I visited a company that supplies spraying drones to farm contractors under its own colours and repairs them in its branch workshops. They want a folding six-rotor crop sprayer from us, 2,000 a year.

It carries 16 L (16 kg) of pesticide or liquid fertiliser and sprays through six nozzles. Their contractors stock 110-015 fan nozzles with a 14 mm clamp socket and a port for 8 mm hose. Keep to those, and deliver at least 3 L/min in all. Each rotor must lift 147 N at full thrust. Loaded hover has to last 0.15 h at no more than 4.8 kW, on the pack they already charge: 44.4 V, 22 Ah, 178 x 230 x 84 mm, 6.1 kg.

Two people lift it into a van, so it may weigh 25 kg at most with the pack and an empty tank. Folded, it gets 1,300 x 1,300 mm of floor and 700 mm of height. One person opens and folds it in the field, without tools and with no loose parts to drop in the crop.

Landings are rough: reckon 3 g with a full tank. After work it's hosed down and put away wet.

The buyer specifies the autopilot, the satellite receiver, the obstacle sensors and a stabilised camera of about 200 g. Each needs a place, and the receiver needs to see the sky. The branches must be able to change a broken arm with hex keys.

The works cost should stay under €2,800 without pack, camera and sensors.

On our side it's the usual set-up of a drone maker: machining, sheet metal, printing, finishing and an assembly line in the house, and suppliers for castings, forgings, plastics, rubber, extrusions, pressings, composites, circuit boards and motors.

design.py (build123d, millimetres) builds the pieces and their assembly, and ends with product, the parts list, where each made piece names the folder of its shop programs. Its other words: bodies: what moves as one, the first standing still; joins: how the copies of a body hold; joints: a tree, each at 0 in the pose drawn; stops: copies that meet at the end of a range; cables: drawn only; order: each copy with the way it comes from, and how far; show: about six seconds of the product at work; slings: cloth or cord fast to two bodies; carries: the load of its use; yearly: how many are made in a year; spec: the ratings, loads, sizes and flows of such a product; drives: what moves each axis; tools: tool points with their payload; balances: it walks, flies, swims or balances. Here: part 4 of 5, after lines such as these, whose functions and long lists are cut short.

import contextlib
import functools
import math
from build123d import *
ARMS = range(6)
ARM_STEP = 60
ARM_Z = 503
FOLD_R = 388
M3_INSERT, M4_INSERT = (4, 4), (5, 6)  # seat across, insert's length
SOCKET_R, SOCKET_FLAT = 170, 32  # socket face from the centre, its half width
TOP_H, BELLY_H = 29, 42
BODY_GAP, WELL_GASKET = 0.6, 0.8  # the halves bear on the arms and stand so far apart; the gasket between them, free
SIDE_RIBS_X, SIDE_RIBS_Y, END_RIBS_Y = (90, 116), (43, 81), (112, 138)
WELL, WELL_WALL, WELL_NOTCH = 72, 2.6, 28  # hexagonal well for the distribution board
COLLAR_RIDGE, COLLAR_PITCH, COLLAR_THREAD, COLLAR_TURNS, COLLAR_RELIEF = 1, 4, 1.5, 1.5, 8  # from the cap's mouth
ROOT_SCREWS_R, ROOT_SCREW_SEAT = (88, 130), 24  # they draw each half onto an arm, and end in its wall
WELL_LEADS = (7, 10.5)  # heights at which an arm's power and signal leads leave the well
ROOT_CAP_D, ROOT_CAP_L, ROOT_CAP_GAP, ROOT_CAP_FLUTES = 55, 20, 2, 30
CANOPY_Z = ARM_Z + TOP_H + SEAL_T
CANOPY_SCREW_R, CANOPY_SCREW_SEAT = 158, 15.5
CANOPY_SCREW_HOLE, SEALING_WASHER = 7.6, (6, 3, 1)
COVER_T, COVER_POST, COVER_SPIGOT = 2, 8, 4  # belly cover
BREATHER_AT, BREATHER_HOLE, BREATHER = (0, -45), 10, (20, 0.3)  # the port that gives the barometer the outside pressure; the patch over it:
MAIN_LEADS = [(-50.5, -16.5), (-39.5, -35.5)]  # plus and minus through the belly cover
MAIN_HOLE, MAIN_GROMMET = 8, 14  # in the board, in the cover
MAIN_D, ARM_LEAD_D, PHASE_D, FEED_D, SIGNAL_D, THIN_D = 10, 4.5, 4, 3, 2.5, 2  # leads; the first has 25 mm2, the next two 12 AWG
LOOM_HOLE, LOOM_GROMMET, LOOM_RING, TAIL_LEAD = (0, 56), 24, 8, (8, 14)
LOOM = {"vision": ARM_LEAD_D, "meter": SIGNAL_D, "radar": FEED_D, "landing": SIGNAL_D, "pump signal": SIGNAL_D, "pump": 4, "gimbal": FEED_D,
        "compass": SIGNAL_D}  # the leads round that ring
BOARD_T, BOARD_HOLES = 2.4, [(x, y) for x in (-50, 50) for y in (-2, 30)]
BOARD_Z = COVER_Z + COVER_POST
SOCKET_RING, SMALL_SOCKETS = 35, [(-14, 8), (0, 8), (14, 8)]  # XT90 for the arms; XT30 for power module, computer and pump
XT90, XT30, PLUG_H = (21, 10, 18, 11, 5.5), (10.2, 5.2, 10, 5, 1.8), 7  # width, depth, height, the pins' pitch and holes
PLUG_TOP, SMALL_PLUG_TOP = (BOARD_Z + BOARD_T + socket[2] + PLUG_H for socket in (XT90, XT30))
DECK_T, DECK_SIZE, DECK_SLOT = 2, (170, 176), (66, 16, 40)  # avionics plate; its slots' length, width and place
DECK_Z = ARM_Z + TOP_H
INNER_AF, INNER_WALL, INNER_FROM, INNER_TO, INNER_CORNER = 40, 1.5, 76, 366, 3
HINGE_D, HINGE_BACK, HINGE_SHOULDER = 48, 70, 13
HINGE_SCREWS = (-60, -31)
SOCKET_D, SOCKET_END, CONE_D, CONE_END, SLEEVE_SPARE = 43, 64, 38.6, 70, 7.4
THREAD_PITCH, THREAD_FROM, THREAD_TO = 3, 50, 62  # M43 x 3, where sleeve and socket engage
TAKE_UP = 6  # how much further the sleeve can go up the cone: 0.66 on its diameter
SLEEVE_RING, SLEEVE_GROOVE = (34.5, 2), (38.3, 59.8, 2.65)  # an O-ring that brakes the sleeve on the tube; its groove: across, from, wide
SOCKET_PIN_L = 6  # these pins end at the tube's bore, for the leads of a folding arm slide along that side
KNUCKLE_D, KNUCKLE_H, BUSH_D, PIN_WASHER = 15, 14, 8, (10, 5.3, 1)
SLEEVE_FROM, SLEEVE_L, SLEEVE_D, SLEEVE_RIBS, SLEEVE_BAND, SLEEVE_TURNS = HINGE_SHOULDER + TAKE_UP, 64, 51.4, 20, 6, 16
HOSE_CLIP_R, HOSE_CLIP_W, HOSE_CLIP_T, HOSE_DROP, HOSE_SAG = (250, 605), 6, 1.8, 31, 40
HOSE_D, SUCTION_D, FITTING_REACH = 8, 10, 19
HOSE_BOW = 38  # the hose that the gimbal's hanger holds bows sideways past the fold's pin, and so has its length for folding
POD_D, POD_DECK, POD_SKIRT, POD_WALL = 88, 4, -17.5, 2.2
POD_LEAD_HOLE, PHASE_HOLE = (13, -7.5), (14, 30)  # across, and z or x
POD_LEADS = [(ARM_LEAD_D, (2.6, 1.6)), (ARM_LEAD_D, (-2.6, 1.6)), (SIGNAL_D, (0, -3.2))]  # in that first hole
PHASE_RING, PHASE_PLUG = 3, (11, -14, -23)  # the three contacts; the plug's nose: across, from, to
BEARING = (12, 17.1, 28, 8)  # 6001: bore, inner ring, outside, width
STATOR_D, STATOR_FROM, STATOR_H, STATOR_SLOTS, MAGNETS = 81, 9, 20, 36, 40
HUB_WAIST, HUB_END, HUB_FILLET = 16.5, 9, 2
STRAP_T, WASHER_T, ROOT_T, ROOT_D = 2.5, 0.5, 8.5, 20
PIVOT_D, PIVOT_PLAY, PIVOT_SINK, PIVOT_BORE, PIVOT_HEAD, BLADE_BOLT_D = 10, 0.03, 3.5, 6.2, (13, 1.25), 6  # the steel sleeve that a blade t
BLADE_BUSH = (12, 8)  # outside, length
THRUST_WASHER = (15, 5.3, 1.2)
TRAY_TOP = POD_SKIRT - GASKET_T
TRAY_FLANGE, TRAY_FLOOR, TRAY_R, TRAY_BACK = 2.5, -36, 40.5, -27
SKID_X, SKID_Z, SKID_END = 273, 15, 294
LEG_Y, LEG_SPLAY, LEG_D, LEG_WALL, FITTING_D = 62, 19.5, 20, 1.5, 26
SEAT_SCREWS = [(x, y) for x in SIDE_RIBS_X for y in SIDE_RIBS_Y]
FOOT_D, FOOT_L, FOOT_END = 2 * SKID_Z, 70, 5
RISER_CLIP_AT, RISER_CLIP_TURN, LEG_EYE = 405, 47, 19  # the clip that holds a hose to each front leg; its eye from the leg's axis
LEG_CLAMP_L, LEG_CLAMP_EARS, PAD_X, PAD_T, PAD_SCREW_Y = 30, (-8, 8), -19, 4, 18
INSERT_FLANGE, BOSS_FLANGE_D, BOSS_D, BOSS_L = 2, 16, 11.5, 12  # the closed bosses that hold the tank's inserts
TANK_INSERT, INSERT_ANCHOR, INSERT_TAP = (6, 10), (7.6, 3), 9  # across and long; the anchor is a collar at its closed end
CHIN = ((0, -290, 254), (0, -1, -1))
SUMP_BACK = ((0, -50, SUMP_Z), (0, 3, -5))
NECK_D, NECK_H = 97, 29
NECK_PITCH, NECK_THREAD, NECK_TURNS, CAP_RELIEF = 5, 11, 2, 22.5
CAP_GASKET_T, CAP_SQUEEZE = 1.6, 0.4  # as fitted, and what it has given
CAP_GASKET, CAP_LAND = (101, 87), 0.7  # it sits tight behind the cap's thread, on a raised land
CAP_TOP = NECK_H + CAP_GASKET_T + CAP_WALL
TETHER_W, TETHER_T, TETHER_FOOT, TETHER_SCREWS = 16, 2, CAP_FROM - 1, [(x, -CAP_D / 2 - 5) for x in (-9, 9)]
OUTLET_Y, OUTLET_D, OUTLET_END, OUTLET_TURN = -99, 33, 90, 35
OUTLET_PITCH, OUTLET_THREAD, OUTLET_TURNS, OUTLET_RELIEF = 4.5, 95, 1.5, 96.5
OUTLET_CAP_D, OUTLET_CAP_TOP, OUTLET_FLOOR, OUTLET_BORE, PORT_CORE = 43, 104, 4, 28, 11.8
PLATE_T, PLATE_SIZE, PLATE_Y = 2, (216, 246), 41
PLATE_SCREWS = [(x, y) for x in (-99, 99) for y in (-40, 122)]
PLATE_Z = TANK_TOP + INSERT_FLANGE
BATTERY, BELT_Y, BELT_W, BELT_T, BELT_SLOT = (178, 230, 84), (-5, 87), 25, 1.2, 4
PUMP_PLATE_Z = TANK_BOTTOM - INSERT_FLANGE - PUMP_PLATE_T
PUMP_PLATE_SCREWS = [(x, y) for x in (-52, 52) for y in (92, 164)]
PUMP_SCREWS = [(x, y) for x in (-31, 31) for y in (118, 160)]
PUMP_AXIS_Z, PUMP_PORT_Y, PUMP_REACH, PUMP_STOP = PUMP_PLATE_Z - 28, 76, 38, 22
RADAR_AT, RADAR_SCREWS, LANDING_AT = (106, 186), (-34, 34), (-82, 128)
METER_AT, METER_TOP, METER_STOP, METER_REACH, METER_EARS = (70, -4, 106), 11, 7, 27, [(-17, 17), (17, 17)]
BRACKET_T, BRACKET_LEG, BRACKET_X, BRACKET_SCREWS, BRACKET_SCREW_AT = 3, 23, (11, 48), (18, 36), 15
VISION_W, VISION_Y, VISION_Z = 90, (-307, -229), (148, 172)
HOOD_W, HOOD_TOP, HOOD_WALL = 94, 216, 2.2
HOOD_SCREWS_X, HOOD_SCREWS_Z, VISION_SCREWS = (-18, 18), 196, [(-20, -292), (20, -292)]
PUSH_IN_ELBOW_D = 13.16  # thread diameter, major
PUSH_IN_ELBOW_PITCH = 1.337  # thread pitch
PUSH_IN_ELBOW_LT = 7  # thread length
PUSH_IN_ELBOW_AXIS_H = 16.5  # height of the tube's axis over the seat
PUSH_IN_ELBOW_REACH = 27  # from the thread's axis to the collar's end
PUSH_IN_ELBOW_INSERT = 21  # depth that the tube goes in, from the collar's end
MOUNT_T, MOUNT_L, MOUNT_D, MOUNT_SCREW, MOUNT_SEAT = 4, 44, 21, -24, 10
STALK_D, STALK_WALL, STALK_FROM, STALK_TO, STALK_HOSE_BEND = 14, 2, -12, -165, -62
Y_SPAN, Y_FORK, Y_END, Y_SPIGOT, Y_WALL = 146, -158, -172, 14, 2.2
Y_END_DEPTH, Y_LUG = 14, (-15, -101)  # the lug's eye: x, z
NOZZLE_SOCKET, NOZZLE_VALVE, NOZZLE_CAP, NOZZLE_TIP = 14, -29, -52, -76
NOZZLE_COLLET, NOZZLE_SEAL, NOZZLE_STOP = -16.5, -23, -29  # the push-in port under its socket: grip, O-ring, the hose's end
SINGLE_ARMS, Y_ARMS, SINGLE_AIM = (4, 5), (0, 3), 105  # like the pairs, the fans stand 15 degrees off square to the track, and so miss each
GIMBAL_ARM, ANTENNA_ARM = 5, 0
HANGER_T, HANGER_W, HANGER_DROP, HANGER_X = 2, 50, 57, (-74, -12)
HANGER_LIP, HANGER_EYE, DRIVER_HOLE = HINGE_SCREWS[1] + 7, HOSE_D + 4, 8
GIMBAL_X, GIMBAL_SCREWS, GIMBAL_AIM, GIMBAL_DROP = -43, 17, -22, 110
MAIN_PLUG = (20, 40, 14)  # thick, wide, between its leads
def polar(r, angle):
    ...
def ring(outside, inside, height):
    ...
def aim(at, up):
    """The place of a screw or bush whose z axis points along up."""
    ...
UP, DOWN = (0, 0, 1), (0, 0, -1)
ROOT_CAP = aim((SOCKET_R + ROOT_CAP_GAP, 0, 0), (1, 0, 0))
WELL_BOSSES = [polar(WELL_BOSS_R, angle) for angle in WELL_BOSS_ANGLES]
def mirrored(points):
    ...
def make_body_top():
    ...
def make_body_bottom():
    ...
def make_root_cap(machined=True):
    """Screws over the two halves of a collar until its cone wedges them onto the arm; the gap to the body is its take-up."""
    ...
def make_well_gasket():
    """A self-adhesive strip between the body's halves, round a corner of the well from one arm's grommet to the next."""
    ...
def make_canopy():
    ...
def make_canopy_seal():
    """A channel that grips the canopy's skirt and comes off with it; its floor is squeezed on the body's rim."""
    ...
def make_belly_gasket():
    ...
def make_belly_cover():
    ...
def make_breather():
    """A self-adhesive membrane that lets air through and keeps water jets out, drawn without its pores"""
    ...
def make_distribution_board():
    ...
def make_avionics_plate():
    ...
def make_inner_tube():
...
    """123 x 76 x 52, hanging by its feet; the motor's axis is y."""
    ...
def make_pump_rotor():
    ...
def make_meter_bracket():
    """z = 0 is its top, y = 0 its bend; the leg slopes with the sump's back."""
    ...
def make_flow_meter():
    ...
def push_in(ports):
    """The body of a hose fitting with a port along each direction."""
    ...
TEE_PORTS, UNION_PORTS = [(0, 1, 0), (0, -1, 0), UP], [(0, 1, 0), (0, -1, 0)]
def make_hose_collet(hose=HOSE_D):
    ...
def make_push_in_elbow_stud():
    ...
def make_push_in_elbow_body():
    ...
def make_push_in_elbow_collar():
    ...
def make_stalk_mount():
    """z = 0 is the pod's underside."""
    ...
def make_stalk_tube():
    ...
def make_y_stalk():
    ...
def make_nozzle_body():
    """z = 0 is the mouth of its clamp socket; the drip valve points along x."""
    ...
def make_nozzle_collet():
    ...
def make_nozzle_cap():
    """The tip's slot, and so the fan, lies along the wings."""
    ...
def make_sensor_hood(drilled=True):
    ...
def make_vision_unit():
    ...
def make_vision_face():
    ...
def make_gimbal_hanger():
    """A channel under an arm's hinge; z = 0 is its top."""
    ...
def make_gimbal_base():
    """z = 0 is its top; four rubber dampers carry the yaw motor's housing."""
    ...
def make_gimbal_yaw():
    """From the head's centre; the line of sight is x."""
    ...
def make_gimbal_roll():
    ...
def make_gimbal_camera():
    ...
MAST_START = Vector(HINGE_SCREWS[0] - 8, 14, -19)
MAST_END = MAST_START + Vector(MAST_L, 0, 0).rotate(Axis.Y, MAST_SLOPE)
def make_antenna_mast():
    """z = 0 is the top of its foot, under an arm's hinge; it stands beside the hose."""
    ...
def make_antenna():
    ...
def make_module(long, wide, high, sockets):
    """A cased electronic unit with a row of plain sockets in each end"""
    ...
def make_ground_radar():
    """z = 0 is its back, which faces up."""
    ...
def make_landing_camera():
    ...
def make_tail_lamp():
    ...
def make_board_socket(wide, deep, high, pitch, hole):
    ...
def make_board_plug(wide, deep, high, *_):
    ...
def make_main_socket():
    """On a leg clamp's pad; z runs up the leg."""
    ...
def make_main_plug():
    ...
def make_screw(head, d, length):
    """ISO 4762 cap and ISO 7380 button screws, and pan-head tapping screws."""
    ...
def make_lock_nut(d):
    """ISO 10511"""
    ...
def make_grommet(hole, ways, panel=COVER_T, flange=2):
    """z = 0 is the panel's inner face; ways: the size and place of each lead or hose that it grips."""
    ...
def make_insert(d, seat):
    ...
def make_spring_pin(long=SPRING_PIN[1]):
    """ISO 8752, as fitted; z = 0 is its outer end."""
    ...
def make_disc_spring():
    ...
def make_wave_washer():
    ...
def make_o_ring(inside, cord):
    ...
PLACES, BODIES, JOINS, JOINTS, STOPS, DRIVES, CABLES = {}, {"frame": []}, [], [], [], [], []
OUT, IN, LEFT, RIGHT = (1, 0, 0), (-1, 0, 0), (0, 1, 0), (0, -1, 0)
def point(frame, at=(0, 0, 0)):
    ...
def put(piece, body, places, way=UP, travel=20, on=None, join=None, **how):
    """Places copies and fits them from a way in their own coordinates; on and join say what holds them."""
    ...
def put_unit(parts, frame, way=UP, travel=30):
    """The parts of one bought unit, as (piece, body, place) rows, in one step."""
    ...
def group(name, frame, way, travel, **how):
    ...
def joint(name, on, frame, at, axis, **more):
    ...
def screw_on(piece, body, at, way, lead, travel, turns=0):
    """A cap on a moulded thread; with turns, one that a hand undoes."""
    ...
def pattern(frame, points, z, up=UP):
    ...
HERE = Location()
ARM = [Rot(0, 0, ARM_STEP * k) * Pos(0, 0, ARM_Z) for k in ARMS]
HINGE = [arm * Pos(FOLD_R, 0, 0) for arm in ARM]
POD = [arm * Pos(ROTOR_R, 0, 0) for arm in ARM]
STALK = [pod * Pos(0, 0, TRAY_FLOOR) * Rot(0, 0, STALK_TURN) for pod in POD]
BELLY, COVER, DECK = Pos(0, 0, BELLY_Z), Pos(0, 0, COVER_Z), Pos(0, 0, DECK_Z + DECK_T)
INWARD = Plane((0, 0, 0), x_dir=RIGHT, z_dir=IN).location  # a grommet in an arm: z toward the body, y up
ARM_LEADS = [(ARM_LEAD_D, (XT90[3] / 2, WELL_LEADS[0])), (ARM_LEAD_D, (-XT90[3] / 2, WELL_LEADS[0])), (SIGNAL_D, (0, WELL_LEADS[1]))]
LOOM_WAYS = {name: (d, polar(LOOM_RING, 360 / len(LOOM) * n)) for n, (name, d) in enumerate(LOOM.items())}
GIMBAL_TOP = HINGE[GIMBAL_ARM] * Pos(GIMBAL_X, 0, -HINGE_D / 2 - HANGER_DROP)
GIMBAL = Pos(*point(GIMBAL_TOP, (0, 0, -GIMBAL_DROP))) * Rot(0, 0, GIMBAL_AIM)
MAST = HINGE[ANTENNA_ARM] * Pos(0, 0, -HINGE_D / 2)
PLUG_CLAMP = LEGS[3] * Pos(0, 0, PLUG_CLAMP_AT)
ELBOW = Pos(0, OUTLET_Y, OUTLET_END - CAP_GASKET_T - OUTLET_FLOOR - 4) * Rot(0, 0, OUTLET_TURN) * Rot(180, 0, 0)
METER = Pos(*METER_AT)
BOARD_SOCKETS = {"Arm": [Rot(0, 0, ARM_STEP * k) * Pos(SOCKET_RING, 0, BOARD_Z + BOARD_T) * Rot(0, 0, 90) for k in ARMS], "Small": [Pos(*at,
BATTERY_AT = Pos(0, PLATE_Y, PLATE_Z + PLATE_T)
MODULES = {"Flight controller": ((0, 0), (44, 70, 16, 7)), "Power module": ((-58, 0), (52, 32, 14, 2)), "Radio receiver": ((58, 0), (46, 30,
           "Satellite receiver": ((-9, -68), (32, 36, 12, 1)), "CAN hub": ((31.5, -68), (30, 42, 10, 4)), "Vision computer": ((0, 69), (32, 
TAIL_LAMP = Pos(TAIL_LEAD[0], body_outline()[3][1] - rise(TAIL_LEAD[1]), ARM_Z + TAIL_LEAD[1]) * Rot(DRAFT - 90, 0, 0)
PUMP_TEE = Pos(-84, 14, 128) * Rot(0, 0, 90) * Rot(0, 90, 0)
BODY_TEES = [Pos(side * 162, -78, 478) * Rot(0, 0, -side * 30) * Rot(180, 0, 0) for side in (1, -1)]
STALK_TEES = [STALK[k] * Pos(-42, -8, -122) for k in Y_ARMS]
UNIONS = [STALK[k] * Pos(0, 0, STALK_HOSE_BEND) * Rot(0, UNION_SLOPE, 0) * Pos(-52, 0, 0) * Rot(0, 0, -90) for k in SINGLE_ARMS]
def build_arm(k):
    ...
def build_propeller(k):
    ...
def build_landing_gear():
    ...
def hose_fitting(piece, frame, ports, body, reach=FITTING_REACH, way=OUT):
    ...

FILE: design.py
def build_tank():
    tank = put("Tank", "frame", HERE)
    for n, seat in enumerate(TANK_INSERTS, 1):
        with group(f"tank boss {n}", seat, UP, BOSS_L):
            insert = put("Tank insert", "frame", seat * Pos(0, 0, INSERT_FLANGE))
            cup = put("Tank boss", "frame", seat * Pos(0, 0, INSERT_FLANGE), DOWN, BOSS_L, insert, "overmould")
        JOINS.append([cup, tank, "weld"])
    put("Strainer", "frame", Pos(0, OUTLET_Y, OUTLET_END - CAP_GASKET_T), DOWN, 35, tank, "press")
    screw_on("Outlet cap", "frame", Pos(0, OUTLET_Y, 0), DOWN, OUTLET_PITCH, 20)
    stud, swivel, _ = put_unit([("Elbow stud", "frame", ELBOW), ("Elbow body", "frame", ELBOW), ("Elbow collet", "frame", ELBOW)], ELBOW)
    JOINS.append([swivel, stud, "press"])
    put("Pump plate", "frame", Pos(0, 0, PUMP_PLATE_Z), DOWN)
    put("Button screw M4x10", "frame", pattern(HERE, PUMP_PLATE_SCREWS, PUMP_PLATE_Z, DOWN))
    ports = [(f"Pump {name} collet", "frame", aim((side * PUMP_REACH, PUMP_PORT_Y, PUMP_AXIS_Z), (side, 0, 0))) for name, side in (("inlet", 1), ("outlet", -1))]
    pump, rotor, *collets = put_unit([("Pump", "frame", HERE), ("Pump rotor", "pump", HERE), *ports], HERE, DOWN)
    JOINS.extend([collet, pump, "press"] for collet in collets)
    joint("pump", "frame", HERE, (0, 150, PUMP_AXIS_Z), LEFT)
    DRIVES.append({"joint": "pump", "by": [pump, rotor], "rated": 0.12, "peak": 0.25, "speed": 3500 * 6})
    put("Ground radar", "frame", Pos(*RADAR_AT, PUMP_PLATE_Z), DOWN)
    put("Button screw M4x8", "frame", pattern(HERE, PUMP_SCREWS + RADAR_HOLES, PUMP_PLATE_Z - 3, DOWN))
    put("Landing camera", "frame", Pos(*LANDING_AT, PUMP_PLATE_Z), DOWN, on="Pump plate-1", join="glue")
    put("Meter bracket", "frame", BRACKET, SUMP_BACK[1])
    put("Button screw M4x10", "frame", [at * Pos(0, 0, INSERT_FLANGE + BRACKET_T) for at in BRACKET_INSERTS], travel=12)
    hose_fitting("Flow meter", METER, UNION_PORTS, "frame", METER_REACH, DOWN)
    put("Button screw M3x6", "frame", pattern(METER, METER_EARS, METER_TOP - 3, DOWN), travel=10)
    put("Sensor hood", "frame", HERE, CHIN[1])
    put("Button screw M4x10", "frame", [at * Pos(0, 0, INSERT_FLANGE + HOOD_WALL) for at in HOOD_INSERTS], travel=12)
    put_unit([("Vision unit", "frame", HERE), ("Vision face", "frame", HERE)], HERE, DOWN)
    put("Button screw M3x8", "frame", pattern(HERE, VISION_SCREWS, VISION_Z[1] + HOOD_WALL), travel=10)
    put("Battery plate", "frame", Pos(0, 0, PLATE_Z))
    put("Button screw M4x10", "frame", pattern(HERE, PLATE_SCREWS, PLATE_Z + PLATE_T))
    put("Tether ring", "frame", FILLER, travel=35, on=tank, join="snap")
    with group("filler cap", FILLER, UP, 25, lead=NECK_PITCH, at=point(FILLER)):
        cap = put("Filler cap", "filler cap", FILLER)
        put("Cap gasket", "filler cap", FILLER * Pos(0, 0, NECK_H), DOWN, 25, cap, "press")
    joint("filler cap", "frame", FILLER, (0, 0, 0), UP, type="screw", pitch=NECK_PITCH, range=[0, 360 * (NECK_TURNS + 1)], comes_out=True)
    put("Tether", "frame", FILLER, travel=45)
    put("Tapping screw 2.9x9.5", "frame", pattern(FILLER, TETHER_SCREWS, TETHER_FOOT + TETHER_T), travel=11)
    put("Vent", "filler cap", FILLER * Pos(0, 0, CAP_TOP + 3 + TETHER_T), on=cap, join="snap")


def nozzle(frame, body, holder):
    """Its hose is drawn down through the stalk and pushed home in the port; then the nozzle is slid up the stalk and clamped."""
    inside = [("Nozzle collet", body, frame * Pos(0, 0, NOZZLE_COLLET)), ("Nozzle seal", body, frame * Pos(0, 0, NOZZLE_SEAL))]
    name, _, collet, _ = put_unit([("Nozzle body", body, frame), ("Nozzle cap", body, frame), *inside], frame, DOWN)
    JOINS.extend([[name, holder, "clamp"], [collet, name, "press"]])


def build_stalk(k):
    stalk, arm = STALK[k], f"fold {k + 1}"
    put("Stalk mount", arm, stalk, DOWN)
    put("Cap screw M3x8", arm, pattern(POD[k], STALK_BOLTS, TRAY_FLOOR - MOUNT_T, DOWN))
    holder = put("Y stalk" if k in Y_ARMS else "Stalk tube", arm, stalk, DOWN, 40)
    put("Button screw M3x25", arm, stalk * aim((MOUNT_SEAT, 0, MOUNT_SCREW), OUT), travel=30)
    put("Lock nut M3", arm, stalk * aim((-MOUNT_SEAT, 0, MOUNT_SCREW), IN), travel=10)
    if k in Y_ARMS:
        for side in (1, -1):
            nozzle(stalk * Pos(0, side * Y_SPAN, Y_END - Y_END_DEPTH) * Rot(0, 0, side * 90), arm, holder)
        hose_fitting("Hose tee", STALK_TEES[Y_ARMS.index(k)], TEE_PORTS, arm, way=IN)
    else:
        nozzle(Pos(*point(stalk, (0, 0, STALK_TO + NOZZLE_SOCKET))) * Rot(0, 0, SINGLE_AIM), arm, holder)
        hose_fitting("Hose union", UNIONS[SINGLE_ARMS.index(k)], UNION_PORTS, arm)


def build_gimbal():
    hanger = HINGE[GIMBAL_ARM] * Pos(0, 0, -HINGE_D / 2)
    put("Gimbal hanger", "frame", hanger, DOWN)
    put("Button screw M3x10", "frame", pattern(hanger, [(x, 0) for x in HINGE_SCREWS], -HANGER_T, DOWN), travel=12)
    put("Hose grommet", "frame", hanger * aim((HANGER_X[0], 0, HINGE_D / 2 - HOSE_SAG), IN), travel=8)
    names = ["frame", "gimbal yaw", "gimbal roll", "gimbal pitch"]
    parts = put_unit(list(zip(["Gimbal base", "Gimbal yaw arm", "Gimbal roll arm", "Gimbal camera"], names, [GIMBAL_TOP, GIMBAL, GIMBAL, GIMBAL])), GIMBAL, DOWN)
    put("Button screw M3x6", "frame", pattern(GIMBAL_TOP, mirrored([(GIMBAL_SCREWS, GIMBAL_SCREWS)]), HANGER_T), travel=8)
    for n, (axis, span) in enumerate(((UP, [-150, 150]), (OUT, [-40, 40]), (LEFT, [-25, 90]))):
        joint(names[n + 1], names[n], GIMBAL, (0, 0, 0), axis, range=span)
        DRIVES.append({"joint": names[n + 1], "by": parts[n:n + 2], "rated": 0.06, "peak": 0.12, "speed": 180})


def build():
    bottom = put("Body bottom", "frame", Pos(0, 0, ARM_Z) * Rot(0, 180, 0))
    put("Insert M4", "frame", pattern(BELLY, mirrored(SEAT_SCREWS), 0, DOWN), on=bottom, join="press")
    put("Insert M3", "frame", pattern(BELLY, WELL_BOSSES, 0, DOWN), on=bottom, join="press")
    put("Well gasket", "frame", [arm * Pos(0, 0, -BODY_GAP / 2) for arm in ARM], on=bottom, join="glue")
    top = put("Body top", "frame", Pos(0, 0, ARM_Z))
    canopy_screws = [polar(CANOPY_SCREW_R, ARM_STEP * k) for k in ARMS]
    put("Insert M3", "frame", pattern(HERE, WELL_BOSSES + canopy_screws, DECK_Z), on=top, join="press")
    for k in ARMS:  # run on loosely, and tightened when their arms are in
        screw_on("Root cap", f"root cap {k + 1}", ARM[k] * ROOT_CAP, UP, COLLAR_PITCH, ROOT_CAP_L, COLLAR_TURNS + 1)
    with group("distribution", HERE, DOWN, 20):
        cover = put("Belly cover", "frame", COVER)
        put("Belly gasket", "frame", COVER)
        put("Breather", "frame", COVER * Pos(*BREATHER_AT), on=cover, join="glue")
        put("Insert M3", "frame", pattern(COVER, BOARD_HOLES, COVER_POST), on=cover, join="press")
        put("Lead grommet", "frame", pattern(COVER, MAIN_LEADS, 0), DOWN, 8, cover, "press")
        put("Loom grommet", "frame", COVER * Pos(*LOOM_HOLE), DOWN, 8, cover, "press")
        board = put("Distribution board", "frame", Pos(0, 0, BOARD_Z))
        sockets = {kind: put(f"{kind} socket", "frame", places, on=board, join="solder") for kind, places in BOARD_SOCKETS.items()}
        put("Button screw M3x6", "frame", pattern(HERE, BOARD_HOLES, BOARD_Z + BOARD_T))
    put("Button screw M3x8", "frame", pattern(COVER, WELL_BOSSES, -COVER_T, DOWN))
    build_landing_gear()
    for k in ARMS:
        with group(f"arm {k + 1}", ARM[k], OUT, 120):
            build_arm(k)
    put("Button screw M4x8", "frame", [arm * aim((x, 0, side * ROOT_SCREW_SEAT), (0, 0, side)) for arm in ARM for x in ROOT_SCREWS_R for side in (1, -1)], travel=25)
    # A pod's leads stay with it: their plugs pass through the arm and the well's notch, and the split grommet is closed round them
    put("Arm grommet", "frame", [arm * Pos(WELL + 0.2, 0, 0) * INWARD for arm in ARM], travel=10)
    for kind, places in BOARD_SOCKETS.items():
        for at, socket in zip(places, sockets[kind]):
            put(f"{kind} plug", "frame", at, on=socket, join="press")
    with group("tank", HERE, DOWN, 60):
        build_tank()
    put("Button screw M4x10", "frame", [at * Pos(0, 0, INSERT_FLANGE + PAD_T) for at in CLAMP_INSERTS], travel=14)
    for tee, way in zip((PUMP_TEE, *BODY_TEES), (OUT, OUT, IN)):  # like those at the stalks, they hang on their stiff hoses
        hose_fitting("Hose tee", tee, TEE_PORTS, "frame", way=way)
    for k in sorted(SINGLE_ARMS + Y_ARMS):
        build_stalk(k)
    build_gimbal()
    put_unit([("Antenna mast", "frame", MAST), ("Antenna", "frame", MAST * Pos(MAST_END + (0, 0, -34)))], MAST, DOWN)
    put("Button screw M3x10", "frame", pattern(MAST, [(x, 0) for x in HINGE_SCREWS], -2, DOWN), travel=12)
    put("Main socket", "frame", PLUG_CLAMP, IN, 10)
    put("Button screw M4x10", "frame", [PLUG_CLAMP * aim((PAD_X + PAD_T, y, 0), OUT) for y in (-PAD_SCREW_Y, PAD_SCREW_Y)], travel=14)
    plate = put("Avionics plate", "frame", Pos(0, 0, DECK_Z))
    put("Button screw M3x6", "frame", pattern(DECK, WELL_BOSSES, 0))
    for piece, (at, _) in MODULES.items():
        put(piece, "frame", DECK * Pos(*at), on=plate, join="glue")
    put("Tail lamp", "frame", TAIL_LAMP, on=top, join="glue")
    with group("canopy", HERE, UP, 30):
        canopy = put("Canopy", "frame", Pos(0, 0, CANOPY_Z))
        put("Canopy seal", "frame", Pos(0, 0, DECK_Z), DOWN, 10, canopy, "press")
    put("Sealing washer", "frame", pattern(HERE, canopy_screws, CANOPY_Z + CANOPY_SCREW_SEAT))
    put("Button screw M3x25", "frame", pattern(HERE, canopy_screws, CANOPY_Z + CANOPY_SCREW_SEAT + SEALING_WASHER[2]), travel=30)
    put("Battery", "frame", BATTERY_AT, LEFT, 250)
    put("Battery strap", "frame", [Pos(0, y, PLATE_Z + PLATE_T) for y in BELT_Y], in_place="threaded")
    put("Main plug", "frame", PLUG_CLAMP, DOWN, 15, "Main socket-1", "press")
    for k in ARMS:
        build_propeller(k)


build()


# ======================================================================== cables and hoses
# Rails
#   44.4 V, 108 A in hover, 345 A at full thrust, 460 A for seconds with all motors at their peak: battery (fuse and protection inside)
#       > anti-spark plug (250 A, 500 A for 10 s), which is the isolator > 25 mm2 main leads > distribution board > six XT90 (90 A)
#       > 12 AWG arm leads (18 A in hover, 76 A at the peak) > speed controllers (80 A) > phase plug and three 12 AWG leads > stators.
#       From the board's three XT30: pump (60 W, own controller), power module, vision computer.
#   12 V 4 A: power module > CAN hub > terrain radar, compass, gimbal and camera. Vision unit and landing camera: fed and read by the vision computer.
#   5 V 3 A: power module > flight controller > radio, satellite receiver, flow meter, tail lamp. Arm lamps: 5 V of their speed controller.
# Signals: the flight controller sends pulses to each speed controller and to the pump, counts the flow meter's pulses, and reads CAN and the
#   vision computer, which also has the landing camera. It takes its heading from the compass at the mast's end, far from the heavy leads.
#   The gimbal's video goes by Ethernet to the radio, which sends it down. The rotors have no encoder or brake; the radio disarms them.
# Apart from the main, arm and phase leads, each run has two to eight cores with their return, and is drawn as one cable without its plugs

RED, DARK, PALE = "red rubber", "black rubber", "#e9e9e4 plastic"
SWEEP, MOUTH = 150, FITTING_REACH + 3  # radius of a hose that hangs freely; where it leaves a fitting
WAVE, WAVE_H = 36, 13  # leads lie in waves in both tubes of an arm; folding takes 30 mm of the 50 that these hold


def via(frame, *corners, body="frame"):
    return [(body, Vector(point(frame, at))) for at in corners]


def cable(d, finish, corners, radius=0):
    """A run from corner to corner; each bend is as wide as asked for, or as its two straights allow."""
    spots = [at for _, at in corners]
    runs = [b - a for a, b in zip(spots, spots[1:])]
    halves = [0, *(math.tan(math.radians(a.get_angle(b)) / 2) for a, b in zip(runs, runs[1:])), 0]
    fits = [run.length / (a + b + 1e-9) for run, a, b in zip(runs, halves, halves[1:])]
    stations = [(corners[0][0], spots[0], runs[0])]
    for n in range(1, len(runs)):
        body, before, after = corners[n][0], runs[n - 1].normalized(), runs[n].normalized()
        r = min(radius or 4.5 * d, fits[n - 1], fits[n])
        stations.append((body, spots[n] - before * r * halves[n], before))
        if halves[n] > 0.4:
            stations.append((body, spots[n] + (after - before).normalized() * r * (math.hypot(1, halves[n]) - 1), before + after))
        stations.append((body, spots[n] + after * r * halves[n], after))
    stations.append((corners[-1][0], spots[-1], runs[-1]))
    kept = [stations[0], *(b for a, b in zip(stations, stations[1:-1]) if min((b[1] - a[1]).length, (b[1] - spots[-1]).length) > 1.5), stations[-1]]
    CABLES.append({"d": d, "finish": finish, "through": [[body, [round(v, 2) for v in at], [round(v, 4) + 0 for v in way.normalized()]] for body, at, way in kept]})


def port(module, end, n, *reach):
    """The floor of a module's nth socket in its front (-1) or rear (1) end, and corners so far out of it."""
    (x, y), (long, _, high, sockets) = MODULES[module]
    return via(DECK, *((x + 9 * (n - (sockets - 1) / 2), y + end * (long / 2 + out), high / 2) for out in (-5, *reach)))


def down_slot(module, end, n, reach=15):
    """From a module's socket down a slot of the avionics plate, into the well."""
    start = port(module, end, n, reach)
    return start + via(Pos(start[-1][1]), (0, 0, -24))


def loom(name, drop=22, top=46):
    """One of the leads that leave the well by the belly's grommet."""
    return via(COVER * Pos(*LOOM_HOLE) * Pos(*LOOM_WAYS[name][1]), (0, 0, top), (0, 0, 3), (0, 0, -5), (0, 0, -drop))


def slack(frame, start, y, count, body="frame"):
    """Waves along a tube from x = start."""
    return via(frame, *((start + WAVE * n, y, WAVE_H * (-1) ** n) for n in range(count)), body=body)


def wire_arm(k):
    arm, hinge, pod, outer = ARM[k], HINGE[k], POD[k], f"fold {k + 1}"
    terminal, neck = TRAY_FLOOR + 14.5, pod * Pos(0, 0, POD_LEAD_HOLE[1])
    for (_, (y, z)), (_, (v, w)), side, colour in zip(ARM_LEADS, POD_LEADS, (1, -1), (RED, DARK)):
        cable(ARM_LEAD_D, colour, via(arm, (SOCKET_RING, y, PLUG_TOP - ARM_Z), (SOCKET_RING, y, z), (WELL + 24, y, z), (130, side * 4, -3))
              + slack(arm, 162, side * 4, 5) + via(hinge, (-45, side * 4, -4)) + via(hinge, (66, side * 4, -4), body=outer) + slack(hinge, 102, side * 4, 6, outer)
              + via(neck, (-110, v, w), (-42, v, w), (-17.5, side * 7, w), body=outer) + via(pod, (-17.5, side * 7, terminal), body=outer), 3.1 * ARM_LEAD_D)
    (end, n), z, w = [(1, 6), (1, 5), (1, 1), (-1, 1), (-1, 3), (-1, 4)][k], WELL_LEADS[1], POD_LEADS[2][1][1]
    cable(SIGNAL_D, DARK, down_slot("Flight controller", end, n) + via(arm, (WELL - 14, 0, z), (WELL + 24, 0, z), (130, 0, -3))
          + slack(arm, 162, 0, 5) + via(hinge, (-45, 0, -4)) + via(hinge, (66, 0, -4), body=outer) + slack(hinge, 102, 0, 6, outer)
          + via(neck, (-110, 0, w), (-17.5, 0, w), body=outer) + via(pod, (-17.5, 0, terminal), body=outer))
    for at in PHASES:
        cable(PHASE_D, DARK, via(pod * Pos(PHASE_HOLE[1], 0, 0), (*at, PHASE_PLUG[2] - 0.1), (*at, STATOR_FROM - 3.5), body=outer))
    cable(THIN_D, DARK, via(pod, (-19, 3.5, terminal), (-19, 3.5, -13.5), (-36, 0, -13.5), (-36, 0, TRAY_TOP - TRAY_FLANGE), body=outer))


def wire_body():
    thick, _, apart = MAIN_PLUG
    for (x, y), v, colour in zip(MAIN_LEADS, (apart / 2, -apart / 2), (RED, DARK)):
        cable(MAIN_D, colour, via(HERE, (x, y, BOARD_Z), (x, y, 404), (x - 10, LEG_Y - v, 396)) + via(PLUG_CLAMP, (PAD_X - thick - 1, v, 12)), 3.2 * MAIN_D)
        drop = via(PLUG_CLAMP, *((PAD_X - 1 - thick / 2, v, z) for z in (-34, -78)))
        cable(MAIN_D, colour, drop + via(HERE, (-BATTERY[0] / 2, *tuple(drop[1][1])[1:])), 3.1 * MAIN_D)
    feeds = [via(HERE, (*at, SMALL_PLUG_TOP), (*at, SMALL_PLUG_TOP + 14)) for at in SMALL_SOCKETS]
    cable(FEED_D, RED, feeds[0] + via(HERE, (-26, 40, 512), (-26, 42, 544)) + port("Power module", 1, 1, 18)[::-1])
    cable(FEED_D, RED, feeds[1] + down_slot("Vision computer", -1, 0)[::-1])
    for n, module, socket in ((0, "Power module", 1), (6, "Radio receiver", 0)):
        cable(SIGNAL_D, DARK, port("Flight controller", -1, n, 14) + port(module, -1, socket, 11)[::-1])
    for end, n, module, socket in ((-1, 2, "Satellite receiver", 0), (-1, 5, "CAN hub", 0), (1, 3, "Vision computer", 1)):
        cable(SIGNAL_D, DARK, port("Flight controller", end, n, 6) + port(module, -end, socket, 6)[::-1])
    cable(SIGNAL_D, RED, port("Power module", -1, 0, 20) + via(DECK, (-50, -100, 6)) + port("CAN hub", -1, 0, 16)[::-1])
    cable(THIN_D, DARK, port("Flight controller", 1, 0, 6) + via(DECK, (-27, 46, 19), (-20, 92, 19), (TAIL_LEAD[0], END_RIBS_Y[1] + 6, 5), (TAIL_LEAD[0], END_RIBS_Y[1] + 6, TAIL_LEAD[1] - TOP_H - DECK_T))
          + via(HERE, (TAIL_LEAD[0], TAIL_LAMP.position.Y, ARM_Z + TAIL_LEAD[1])))
    # Through the belly's grommet, and down the legs
    cable(LOOM["vision"], DARK, down_slot("Vision computer", -1, 3, 17) + loom("vision", 26) + via(LEGS[0], (0, LEG_EYE, 424), (0, LEG_EYE, 222), (-4, LEG_EYE, 192))
          + via(HERE, (172, -90, 180), (158, -150, 177), (132, -190, 175), (88, -232, 168), (VISION_W / 2, -233, 164)), 60)
    cable(LOOM["radar"], DARK, down_slot("CAN hub", 1, 1, 13) + loom("radar") + via(HERE, (110, 95, 432), (206, 95, 268), (208, 100, 205), (165, RADAR_AT[1], 147), (RADAR_AT[0] + 24, RADAR_AT[1], 147)), 70)
    cable(LOOM["landing"], DARK, down_slot("Vision computer", -1, 2) + loom("landing") + via(LEGS[3], (-1.5, -32, 432), (-1.5, 1.6 - LEG_EYE, 370), (-1.5, 1.6 - LEG_EYE, 165))
          + via(HERE, (-130, LANDING_AT[1], 149), (LANDING_AT[0] - 15, LANDING_AT[1], 149)), 30)
    cable(LOOM["pump signal"], DARK, down_slot("Flight controller", 1, 4) + loom("pump signal", 24) + via(LEGS[3], (4, -33, 428), (1.5, 1.6 - LEG_EYE, 370), (1.5, 1.6 - LEG_EYE, 155))
          + via(HERE, (-110, 170, PUMP_AXIS_Z), (-24, 170, PUMP_AXIS_Z)), 30)
    cable(LOOM["pump"], DARK, feeds[2] + loom("pump", 30, 44) + via(LEGS[3], (-4, -37, 424), (0, -1.7 - LEG_EYE, 370), (0, -1.7 - LEG_EYE, 160)) + via(HERE, (-110, 176, PUMP_AXIS_Z), (-24, 176, PUMP_AXIS_Z)), 30)
    cable(LOOM["meter"], DARK, down_slot("Flight controller", 1, 2, 18) + loom("meter", 28) + via(LEGS[1], (0, -LEG_EYE, 415), (0, -LEG_EYE, 198)) + via(HERE, (172, 30, 178), (120, 4, 146)) + via(METER, (34, 0, 4), (19, 0, 4)), 30)
    for name, start, y in (("gimbal", port("CAN hub", 1, 2, 8) + via(DECK, (24, -34.5, 4), (22, -34.5, -22)), -2),
                           ("video", port("Radio receiver", 1, 1, 22) + via(DECK, (22.5, 45, 6), (22.5, 45, -22)), 2)):
        cable(LOOM[name], DARK, start + loom(name, 17) + via(ARM[GIMBAL_ARM], (SOCKET_R, y, -56), (FOLD_R - 120, y, -48)) + via(GIMBAL_TOP, (-55, y, -48), (-25, y, -48)), 25)
    for name, start, y in (("antenna", port("Radio receiver", 1, 0, 14) + via(DECK, (29.6, 39, 8), (29.6, 39, -22)), -1.5),
                           ("compass", port("CAN hub", 1, 3, 14) + via(DECK, (36, -40, 12), (19, -43, 12), (19, -43, -22)), 1.5)):
        cable(LOOM[name], DARK, start + loom(name, 15) + via(ARM[ANTENNA_ARM], (SOCKET_R, 14 + y, -53), (FOLD_R - 100, 14 + y, -28.1)) + via(MAST, MAST_START + (-5, y, 2.5)), 20)


def pipe_arm(k, tee, side):
    """From a tee beside the body, through the arm's two clips, to its nozzles."""
    arm, stalk, outer, (inner_clip, outer_clip) = ARM[k], STALK[k], f"fold {k + 1}", HOSE_CLIP_R
    run = via(tee, (0, side * 7, 0), (0, side * MOUTH, 0), (0, side * 36, 0)) + via(arm, (inner_clip - 22, 0, -HOSE_DROP), (inner_clip, 0, -HOSE_DROP), (inner_clip + 18, 0, -HOSE_DROP), (FOLD_R + HANGER_X[0] - 14, 0, -HOSE_SAG))
    if k == GIMBAL_ARM:
        run += via(HINGE[k], (HANGER_X[0] + 4, 0, -HOSE_SAG), (HANGER_X[0] + 20, 0, -HOSE_SAG), (-12, -HOSE_BOW, -HOSE_SAG)) + via(HINGE[k], (50, -HOSE_BOW, -HOSE_SAG), body=outer)
    else:
        run += via(HINGE[k], (90, 0, -HOSE_SAG), body=outer)
    run += via(arm, (outer_clip - 30, 0, -HOSE_DROP), (outer_clip + 80, 0, -HOSE_DROP), body=outer)
    if k in SINGLE_ARMS:
        union = UNIONS[SINGLE_ARMS.index(k)]
        cable(HOSE_D, PALE, run + via(union, (0, -46, 0), (0, -MOUTH, 0), (0, -7, 0), body=outer), SWEEP)
        cable(HOSE_D, PALE, via(union, (0, 7, 0), body=outer) + via(stalk, (0, 0, STALK_HOSE_BEND), (0, 0, STALK_TO + NOZZLE_SOCKET + NOZZLE_STOP), body=outer), 3 * HOSE_D + 2)
    else:
        fork = STALK_TEES[Y_ARMS.index(k)]
        cable(HOSE_D, PALE, run + via(fork, (0, 0, 70), (0, 0, MOUTH), (0, 0, 7), body=outer), SWEEP)
        for end in (1, -1):
            cable(HOSE_D, PALE, via(fork, (0, end * 7, 0), (0, end * 40, 0), body=outer)
                  + via(stalk, (0, end * Y_SPAN, -106), (0, end * Y_SPAN, Y_END - Y_END_DEPTH + NOZZLE_STOP), body=outer), 44)


def pipe_tank():
    inlet = (70, PUMP_PORT_Y, PUMP_AXIS_Z)
    cable(SUCTION_D, PALE, via(ELBOW * Pos(0, 0, PUSH_IN_ELBOW_AXIS_H), (PUSH_IN_ELBOW_REACH - PUSH_IN_ELBOW_INSERT, 0, 0), (PUSH_IN_ELBOW_REACH, 0, 0), (44, 0, 0)) + via(METER, (0, -54, 0), (0, -METER_REACH - 3, 0), (0, -METER_STOP, 0)), SWEEP)
    cable(SUCTION_D, PALE, via(METER, (0, METER_STOP, 0), (0, METER_REACH + 3, 0), (0, 38, 0)) + via(HERE, (76, *inlet[1:]), (PUMP_STOP, *inlet[1:])), 3.4 * SUCTION_D)
    cable(HOSE_D, PALE, via(HERE, (-PUMP_STOP, *inlet[1:]), (PUMP_TEE.position.X, *inlet[1:])) + via(PUMP_TEE, (0, 0, MOUTH), (0, 0, 7)))
    feet = [via(PUMP_TEE, (0, -7, 0), (0, -205, 0)) + via(HERE, (196, 14, 175)), via(PUMP_TEE, (0, 7, 0), (0, 70, 0)) + via(HERE, (-202, -16, 185))]
    for foot, leg, tee, front in zip(feet, LEGS[::2], BODY_TEES, (-1, 1)):  # up the front legs, through their clips
        eye = polar(LEG_EYE, front * RISER_CLIP_TURN)
        cable(HOSE_D, PALE, foot + via(leg, (13, -front * 26, 262), (17, -front * 10, 325), (*eye, RISER_CLIP_AT - 22), (*eye, RISER_CLIP_AT), (*eye, RISER_CLIP_AT + 14)) + via(tee, (0, 0, 35), (0, 0, 7)), 80)


for k in ARMS:
    wire_arm(k)
wire_body()
pipe_tank()
for k, tee, side in ((0, 0, -1), (5, 0, 1), (3, 1, -1), (4, 1, 1)):
    pipe_arm(k, BODY_TEES[tee], side)


def copies(piece, shape):
    return [at * shape for at in PLACES[piece]]


SCREWS = {"Cap screw M3x8": ("cap", 3, 8), "Cap screw M3x10": ("cap", 3, 10), "Cap screw M3x12": ("cap", 3, 12), "Cap screw M4x55": ("cap", 4, 55),
          "Hinge pin": ("button", 5, 50), "Blade bolt": ("button", BLADE_BOLT_D, 25), "Shaft screw": ("cap", 5, 10), "Button screw M3x6": ("button", 3, 6),
          "Button screw M3x8": ("button", 3, 8), "Button screw M3x10": ("button", 3, 10), "Button screw M3x25": ("button", 3, 25), "Button screw M4x8": ("button", 4, 8),
          "Button screw M4x10": ("button", 4, 10), "Button screw M4x6": ("button", 4, 6), "Tapping screw 2.9x9.5": ("tapping", 2.9, 9.5)}

if __name__ == "__main__":
    assembly = Compound(children=[
        *copies("Body top", make_body_top()),  # Body top
        *copies("Body bottom", make_body_bottom()),  # Body bottom
        *copies("Root cap", make_root_cap()),  # Root cap
        *copies("Canopy", make_canopy()),  # Canopy
        *copies("Canopy seal", make_canopy_seal()),  # Canopy seal
        *copies("Belly cover", make_belly_cover()),  # Belly cover
        *copies("Belly gasket", make_belly_gasket()),  # Belly gasket

        *copies("Well gasket", make_well_gasket()),  # Well gasket
        *copies("Distribution board", make_distribution_board()),  # Distribution board
        *copies("Avionics plate", make_avionics_plate()),  # Avionics plate
        *copies("Inner tube", make_inner_tube()),  # Inner tube
        *copies("Inner hinge", make_inner_hinge()),  # Inner hinge
        *copies("Outer hinge", make_outer_hinge()),  # Outer hinge
        *copies("Lock sleeve", make_lock_sleeve()),  # Lock sleeve
        *copies("Arm clip", make_arm_clip()),  # Arm clip
        *copies("Inner hose clip", make_inner_hose_clip()),  # Inner hose clip
        *copies("Outer hose clip", make_outer_hose_clip()),  # Outer hose clip
        *copies("Pod base", make_pod_base()),  # Pod base
        *copies("Pod clamp", make_pod_clamp()),  # Pod clamp
        *copies("Pod tray", make_pod_tray()),  # Pod tray
        *copies("Pod gasket", make_pod_gasket()),  # Pod gasket
        *copies("Pod guard", make_pod_guard()),  # Pod guard
        *copies("Lamp lens", make_lamp_lens()),  # Lamp lens
        *copies("Bell cap", make_bell_cap()),  # Bell cap
        *copies("Flux ring", make_flux_ring()),  # Flux ring
        *copies("Rotor shaft", make_rotor_shaft()),  # Rotor shaft
        *copies("Bearing spacer", make_bearing_spacer()),  # Bearing spacer
        *copies("Propeller hub", make_propeller_hub()),  # Propeller hub
        *copies("Pivot sleeve", make_pivot_sleeve()),  # Pivot sleeve
        *copies("Hub strap", make_hub_strap()),  # Hub strap
        *copies("Blade CW", make_blade_cw()),  # Blade CW
        *copies("Blade CCW", make_blade_ccw()),  # Blade CCW
        *copies("Leg seat", make_leg_seat()),  # Leg seat
        *copies("Leg clamp", make_leg_clamp()),  # Leg clamp
        *copies("Leg clip", make_leg_clip()),  # Leg clip
        *copies("Tee half", make_tee_half()),  # Tee half
        *copies("Skid foot", make_skid_foot()),  # Skid foot
        *copies("Tank", make_tank()),  # Tank
        *copies("Tank boss", make_tank_boss()),  # Tank boss
        *copies("Filler cap", make_filler_cap()),  # Filler cap
        *copies("Tether ring", make_tether_ring()),  # Tether ring
        *copies("Tether", make_tether()),  # Tether
        *copies("Outlet cap", make_outlet_cap()),  # Outlet cap
        *copies("Battery plate", make_battery_plate()),  # Battery plate
        *copies("Pump plate", make_pump_plate()),  # Pump plate
        *copies("Meter bracket", make_meter_bracket()),  # Meter bracket
        *copies("Stalk mount", make_stalk_mount()),  # Stalk mount
        *copies("Stalk tube", make_stalk_tube()),  # Stalk tube
        *copies("Y stalk", make_y_stalk()),  # Y stalk
        *copies("Sensor hood", make_sensor_hood()),  # Sensor hood
        *copies("Gimbal hanger", make_gimbal_hanger()),  # Gimbal hanger
        *copies("Outer tube", make_outer_tube()),  # Outer tube
        *copies("Leg", make_leg()),  # Leg
        *copies("Skid", make_tube(LEG_D, LEG_WALL, 2 * (SKID_END - FOOT_END))),  # Skid
        *copies("Stator", make_stator()),  # Stator
        *copies("Magnet ring", make_magnet_ring()),  # Magnet ring
        *copies("Bearing outer ring", ring(BEARING[2], BEARING[1] + 0.1, BEARING[3])),  # Bearing outer ring
        *copies("Bearing inner ring", ring(BEARING[1], BEARING[0], BEARING[3])),  # Bearing inner ring
        *copies("Speed controller", make_speed_controller()),  # Speed controller
        *copies("Phase plug", make_phase_plug()),  # Phase plug
        *copies("Arm lamp", make_arm_lamp()),  # Arm lamp
        *copies("Thrust washer", ring(*THRUST_WASHER)),  # Thrust washer
        *copies("Wave washer", make_wave_washer()),  # Wave washer
        *copies("Blade spring", make_disc_spring()),  # Blade spring
        *copies("Sleeve ring", make_o_ring(*SLEEVE_RING)),  # Sleeve ring
        *copies("Spring pin", make_spring_pin()),  # Spring pin
        *copies("Short spring pin", make_spring_pin(SOCKET_PIN_L)),  # Short spring pin
        *copies("Blade washer", ring(2 * HUB_END, PIVOT_D + 0.2, WASHER_T)),  # Blade washer
        *copies("Blade bush", ring(BLADE_BUSH[0] + 0.08, PIVOT_D + 0.04, BLADE_BUSH[1])),  # Blade bush
        *copies("Pin washer", ring(*PIN_WASHER)),  # Pin washer
        *copies("Sealing washer", ring(*SEALING_WASHER)),  # Sealing washer
        *copies("Hinge bush", ring(BUSH_D + 0.04, 5.08, 2 * KNUCKLE_H)),  # Hinge bush
        *copies("Tank insert", make_tank_insert()),  # Tank insert
        *copies("Cap gasket", ring(*CAP_GASKET, CAP_GASKET_T + CAP_SQUEEZE)),  # Cap gasket
        *copies("Vent", make_vent()),  # Vent
        *copies("Breather", make_breather()),  # Breather
        *copies("Strainer", make_strainer()),  # Strainer
        *copies("Elbow stud", make_push_in_elbow_stud()),  # Elbow stud
        *copies("Elbow body", make_push_in_elbow_body()),  # Elbow body
        *copies("Elbow collet", make_push_in_elbow_collar()),  # Elbow collet
        *copies("Hose tee", push_in(TEE_PORTS)),  # Hose tee
        *copies("Hose tee collet", make_hose_collet()),  # Hose tee collet
        *copies("Hose union", push_in(UNION_PORTS)),  # Hose union
        *copies("Hose union collet", make_hose_collet()),  # Hose union collet
        *copies("Flow meter", make_flow_meter()),  # Flow meter
        *copies("Flow meter collet", make_hose_collet(SUCTION_D)),  # Flow meter collet
        *copies("Pump", make_pump()),  # Pump
        *copies("Pump rotor", make_pump_rotor()),  # Pump rotor
        *copies("Pump inlet collet", make_hose_collet(SUCTION_D)),  # Pump inlet collet
        *copies("Pump outlet collet", make_hose_collet()),  # Pump outlet collet
        *copies("Nozzle body", make_nozzle_body()),  # Nozzle body
        *copies("Nozzle cap", make_nozzle_cap()),  # Nozzle cap
        *copies("Nozzle collet", make_nozzle_collet()),  # Nozzle collet
        *copies("Nozzle seal", make_o_ring(HOSE_D, 1.5)),  # Nozzle seal
        *copies("Battery", make_battery()),  # Battery
        *copies("Battery strap", make_battery_strap()),  # Battery strap
        *copies("Main socket", make_main_socket()),  # Main socket
        *copies("Main plug", make_main_plug()),  # Main plug
        *copies("Vision unit", make_vision_unit()),  # Vision unit
        *copies("Vision face", make_vision_face()),  # Vision face
        *copies("Ground radar", make_ground_radar()),  # Ground radar
        *copies("Landing camera", make_landing_camera()),  # Landing camera
        *copies("Tail lamp", make_tail_lamp()),  # Tail lamp
        *copies("Gimbal base", make_gimbal_base()),  # Gimbal base
        *copies("Gimbal yaw arm", make_gimbal_yaw()),  # Gimbal yaw arm
        *copies("Gimbal roll arm", make_gimbal_roll()),  # Gimbal roll arm
        *copies("Gimbal camera", make_gimbal_camera()),  # Gimbal camera
        *copies("Antenna mast", make_antenna_mast()),  # Antenna mast
        *copies("Antenna", make_antenna()),  # Antenna
        *copies("Flight controller", make_module(*MODULES["Flight controller"][1])),  # Flight controller
        *copies("Power module", make_module(*MODULES["Power module"][1])),  # Power module
        *copies("Radio receiver", make_module(*MODULES["Radio receiver"][1])),  # Radio receiver
        *copies("Satellite receiver", make_module(*MODULES["Satellite receiver"][1])),  # Satellite receiver
        *copies("CAN hub", make_module(*MODULES["CAN hub"][1])),  # CAN hub
        *copies("Vision computer", make_module(*MODULES["Vision computer"][1])),  # Vision computer
        *copies("Arm socket", make_board_socket(*XT90)),  # Arm socket
        *copies("Arm plug", make_board_plug(*XT90)),  # Arm plug
        *copies("Small socket", make_board_socket(*XT30)),  # Small socket
        *copies("Small plug", make_board_plug(*XT30)),  # Small plug
        *copies("Lead grommet", make_grommet(MAIN_GROMMET, [(MAIN_D, (0, 0))])),  # Lead grommet
        *copies("Hose grommet", make_grommet(HANGER_EYE, [(HOSE_D + 0.4, (0, 0))])),  # Hose grommet
        *copies("Pod grommet", make_grommet(POD_LEAD_HOLE[0], POD_LEADS, POD_WALL + 0.4)),  # Pod grommet
        *copies("Arm grommet", make_grommet(WELL_NOTCH, ARM_LEADS, INNER_FROM - WELL - 0.4, 1.5)),  # Arm grommet
        *copies("Loom grommet", make_grommet(LOOM_GROMMET, LOOM_WAYS.values())),  # Loom grommet
        *copies("Insert M3", make_insert(3, M3_INSERT)),  # Insert M3
        *copies("Insert M4", make_insert(4, M4_INSERT)),  # Insert M4
        *copies("Lock nut M3", make_lock_nut(3)),  # Lock nut M3
        *copies("Lock nut M4", make_lock_nut(4)),  # Lock nut M4
        *copies("Lock nut M5", make_lock_nut(5)),  # Lock nut M5
        *copies("Cap screw M3x8", make_screw(*SCREWS["Cap screw M3x8"])),  # Cap screw M3x8
        *copies("Cap screw M3x10", make_screw(*SCREWS["Cap screw M3x10"])),  # Cap screw M3x10
        *copies("Cap screw M3x12", make_screw(*SCREWS["Cap screw M3x12"])),  # Cap screw M3x12
        *copies("Cap screw M4x55", make_screw(*SCREWS["Cap screw M4x55"])),  # Cap screw M4x55
        *copies("Hinge pin", make_screw(*SCREWS["Hinge pin"])),  # Hinge pin
        *copies("Blade bolt", make_screw(*SCREWS["Blade bolt"])),  # Blade bolt
        *copies("Shaft screw", make_screw(*SCREWS["Shaft screw"])),  # Shaft screw
        *copies("Button screw M3x6", make_screw(*SCREWS["Button screw M3x6"])),  # Button screw M3x6
        *copies("Button screw M3x8", make_screw(*SCREWS["Button screw M3x8"])),  # Button screw M3x8
        *copies("Button screw M3x10", make_screw(*SCREWS["Button screw M3x10"])),  # Button screw M3x10
        *copies("Button screw M3x25", make_screw(*SCREWS["Button screw M3x25"])),  # Button screw M3x25
        *copies("Button screw M4x8", make_screw(*SCREWS["Button screw M4x8"])),  # Button screw M4x8
        *copies("Button screw M4x10", make_screw(*SCREWS["Button screw M4x10"])),  # Button screw M4x10
        *copies("Button screw M4x6", make_screw(*SCREWS["Button screw M4x6"])),  # Button screw M4x6
        *copies("Tapping screw 2.9x9.5", make_screw(*SCREWS["Tapping screw 2.9x9.5"])),  # Tapping screw 2.9x9.5
    ])


# ======================================================================== product

BLACK = "#1b1b1e plastic"
NYLON, CASTING, LAMINATE = ("PA6-GF30", BLACK), ("aluminium A380", "#1c1c1f paint"), ("phenolic laminate", BLACK)
MADE = {
    "Body top": NYLON,
    "Body bottom": NYLON,
    "Root cap": NYLON,
    "Canopy": ("PC-ABS", "#1f4fe0 plastic"),
    "Canopy seal": ("rubber EPDM", "black rubber"),
    "Belly cover": NYLON,
    "Belly gasket": ("foam", "black rubber"),
    "Well gasket": ("rubber EPDM", "black rubber"),
    "Distribution board": ("FR4", "black plastic"),
    "Avionics plate": LAMINATE,
    "Inner tube": ("aluminium 6063-T6", "#1c1c1f paint"),
    "Inner hinge": NYLON,
    "Outer hinge": NYLON,
    "Lock sleeve": NYLON,
    "Arm clip": ("PA6", "#1b1b1e plastic"),
    "Inner hose clip": ("TPU", "black rubber"),
    "Outer hose clip": ("TPU", "black rubber"),
    "Pod base": CASTING,
    "Pod clamp": CASTING,
    "Pod tray": CASTING,
    "Pod gasket": ("rubber EPDM", "black rubber"),
    "Pod guard": NYLON,
    "Lamp lens": ("PC", "#e6e2de plastic"),
    "Bell cap": CASTING,
    "Flux ring": ("mild steel S235", "#1c1c1f paint"),
    "Rotor shaft": ("stainless steel 303", "stainless steel"),
    "Bearing spacer": ("aluminium 6061-T6", "aluminium"),
    "Propeller hub": ("aluminium 6061-T6", "#1c1c1f paint"),
    "Pivot sleeve": ("stainless steel 303", "stainless steel"),
    "Hub strap": ("aluminium 6061-T6", "#1c1c1f paint"),
    "Blade CW": ("PA6-GF30", "#3c3e44 plastic"),
    "Blade CCW": ("PA6-GF30", "#3c3e44 plastic"),
    "Leg seat": NYLON,
    "Leg clamp": NYLON,
    "Leg clip": ("TPU", "black rubber"),
    "Tee half": NYLON,
    "Skid foot": ("rubber EPDM", "black rubber"),
    "Tank": ("HDPE", "#f1f1f3 plastic"),
    "Tank boss": ("HDPE", "#f1f1f3 plastic"),
    "Filler cap": ("PP", "#1b1b1e plastic"),
    "Tether ring": ("PP", "#1b1b1e plastic"),
    "Tether": ("TPU", "black rubber"),
    "Outlet cap": ("PP", "#1b1b1e plastic"),
    "Battery plate": LAMINATE,
    "Pump plate": ("aluminium 5052-H32", "#1c1c1f paint"),
    "Meter bracket": ("aluminium 5052-H32", "#1c1c1f paint"),
    "Stalk mount": NYLON,
    "Stalk tube": ("aluminium 6061-T6", "#1c1c1f paint"),
    "Y stalk": NYLON,
    "Sensor hood": NYLON,
    "Gimbal hanger": ("aluminium 5052-H32", "#1c1c1f paint"),
}


def thread(d, pitch, start, end, male=False):
    return {"male": male, "d": d, "pitch": pitch, "from": list(start), "to": list(end)}


def tapped(d, places, start, end):
    return [thread(d, {3: 0.5, 4: 0.7, 5: 0.8}[d], (*at, start), (*at, end)) for at in places]


def bought(name, material, finish, grams, **more):
    return {"bought": name, "material": material, "finish": finish, "grams": grams, **more}


THREADS = {
    "Outer hinge": [thread(SOCKET_D, THREAD_PITCH, (THREAD_FROM - TAKE_UP - 0.3, 0, 0), (SOCKET_END, 0, 0), True)],
    "Lock sleeve": [thread(SOCKET_D, THREAD_PITCH, (0, 0, THREAD_FROM - SLEEVE_FROM), (0, 0, THREAD_TO - SLEEVE_FROM))],
    "Outlet cap": [thread(PUSH_IN_ELBOW_D, PUSH_IN_ELBOW_PITCH, (0, 0, OUTLET_END - CAP_GASKET_T), (0, 0, OUTLET_END - CAP_GASKET_T - OUTLET_FLOOR - 4))],
}
MOTOR = "frameless brushless outrunner motor 8120, 100 KV, 48 V 80 A"
ELBOW_NAME = "push-in elbow G1/4, 10 mm tube, swivelling, 10 bar"
PUMP = "diaphragm pump with brushless motor and controller, 48 V 60 W, 5 L/min, 3.5 bar, IP67, 10 and 8 mm push-in ports"
METER_NAME = "in-line turbine flow meter 5 V, 0.3 to 6 L/min, 10 mm push-in ports"
NOZZLE = "spray nozzle 110-015 with strainer, drip valve, 8 mm push-in port and clamp socket"
VISION = "stereo vision navigation unit 12 V 5 W"
GIMBAL_NAME = "three-axis gimbal with brushless motors, 4K and thermal camera, 12 V 8 W"
PLUG = "anti-spark plug QS12, 250 A, 500 A for 10 s, and its socket in a panel holder"
MAST_NAME = "radio antenna and CAN compass, 12 V 0.3 W, on a folding carbon mast"
BOUGHT = {
    "Outer tube": bought("carbon fibre tube 35 x 32 x 364, cut and drilled by its supplier", "carbon fibre", "#2a2b2f plastic", 89),
    "Leg": bought("carbon fibre tube 20 x 17 x 445, cut and drilled by its supplier", "carbon fibre", "#222326 plastic", 61),
    "Skid": bought("carbon fibre tube 20 x 17 x 578", "carbon fibre", "#222326 plastic", 78),
    "Stator": bought(MOTOR, "electrical steel and copper", "copper", 440),
    "Magnet ring": bought(MOTOR, "neodymium", "nickel", 55),
    "Bearing outer ring": {"bought": "BEARING 6001"},
    "Bearing inner ring": {"bought": "BEARING 6001"},
    "Speed controller": bought("field-oriented brushless speed controller 80 A 12S, potted", "FR4", "green plastic", 70),
    "Phase plug": bought("keyed three-pole bulkhead plug, 4 mm bullet contacts, 80 A", "PA6", "yellow plastic", 7),
    "Arm lamp": bought("LED module 5 V 0.5 W", "FR4", "white plastic", 2),
    "Thrust washer": bought("large washer ISO 7093 M5, 5.3 x 15 x 1.2", "stainless steel", "stainless steel", 1.5),
    "Wave washer": bought("wave spring washer for bearing 6001, 27.6 x 23 x 0.3, 40 N", "spring steel", "bright steel", 0.43, flexible=True),
    "Blade spring": bought("disc spring DIN 2093 C, 20 x 10.2 x 0.5, stainless", "stainless spring steel 301", "blackened steel", 0.9, flexible=True),
    "Sleeve ring": {"bought": "ORING 34.5x2", "material": "rubber EPDM"},
    "Spring pin": bought("slotted spring pin ISO 8752 3 x 10, stainless", "stainless spring steel 301", "stainless steel", 0.33, flexible=True),
    "Short spring pin": bought("slotted spring pin ISO 8752 3 x 6, stainless", "stainless spring steel 301", "stainless steel", 0.2, flexible=True),
    "Blade washer": bought("ptfe washer 10.2 x 18 x 0.5", "PTFE", "black plastic", 0.2),
    "Blade bush": bought("wrapped plain bush 10 x 12 x 8, bronze", "phosphor bronze", "bronze", 2.4),
    "Pin washer": {"bought": "ISO7089 M5", "material": "stainless steel A2", "finish": "blackened steel"},
    "Sealing washer": bought("nylon sealing washer 3 x 6 x 1", "PA6", BLACK, 0.03),
    "Hinge bush": bought("sintered bronze bush 5 x 8 x 28", "sintered bronze", "bronze", 5.5),
    "Tank insert": bought("closed-end moulding-in insert M4 x 10 with knurled anchor, stainless", "stainless steel 316", "stainless steel", 1.8, threads=tapped(4, [(0, 0)], 0, -INSERT_TAP)),
    "Cap gasket": bought("flat gasket 87 x 101 x 2, EPDM", "rubber EPDM", "black rubber", 5),
    "Vent": bought("snap-in breather valve for a 4 mm hole", "PP", BLACK, 1),
    "Breather": bought("self-adhesive pressure vent 20 x 0.3, microporous membrane on polyester fleece, IP66", "polyester", "black fabric", 0.1),
    "Strainer": bought("tank strainer, 50 mesh, with EPDM sealing rim", "rubber EPDM", "grey plastic", 5),
    "Elbow stud": bought(ELBOW_NAME, "brass", "brass", 14.3, threads=[thread(PUSH_IN_ELBOW_D, PUSH_IN_ELBOW_PITCH, (0, 0, 0), (0, 0, -PUSH_IN_ELBOW_LT), True)]),
    "Elbow body": bought(ELBOW_NAME, "pbt", BLACK, 9),
    "Elbow collet": bought(ELBOW_NAME, "pom", "blue plastic", 0.6),
    "Hose tee": bought("push-in tee, 8 mm tube, 10 bar", "pbt", BLACK, 11),
    "Hose tee collet": bought("push-in tee, 8 mm tube, 10 bar", "pom", "blue plastic", 0.5),
    "Hose union": bought("push-in union, 8 mm tube, 10 bar", "pbt", BLACK, 7),
    "Hose union collet": bought("push-in union, 8 mm tube, 10 bar", "pom", "blue plastic", 0.5),
    "Flow meter": bought(METER_NAME, "pom", BLACK, 35),
    "Flow meter collet": bought(METER_NAME, "pom", "blue plastic", 0.6),
    "Pump": bought(PUMP, "PA6-GF30", BLACK, 300),
    "Pump rotor": bought(PUMP, "steel", "steel", 90),
    "Pump inlet collet": bought(PUMP, "pom", "blue plastic", 0.6),
    "Pump outlet collet": bought(PUMP, "pom", "blue plastic", 0.5),
    "Nozzle body": bought(NOZZLE, "pom", BLACK, 28),
    "Nozzle collet": bought(NOZZLE, "pom", "blue plastic", 0.3),
    "Nozzle seal": bought(NOZZLE, "rubber FKM", "black rubber", 0.1),
    "Nozzle cap": bought(NOZZLE, "pom", "#0f9a6c plastic", 9),
    "Battery": bought("lithium polymer battery 12S 44.4 V 22 Ah with protection board, fuse and thermistor", "ABS", BLACK, 6100),
    "Battery strap": bought("hook-and-loop battery strap 25 x 600", "webbing", "black fabric", 14, flexible=True),
    "Main socket": bought(PLUG, "PA6", "#2a2b2f plastic", 55, threads=[thread(4, 0.7, (PAD_X, y, 0), (PAD_X - 7, y, 0)) for y in (-PAD_SCREW_Y, PAD_SCREW_Y)]),
    "Main plug": bought(PLUG, "PA6", "#2a2b2f plastic", 40),
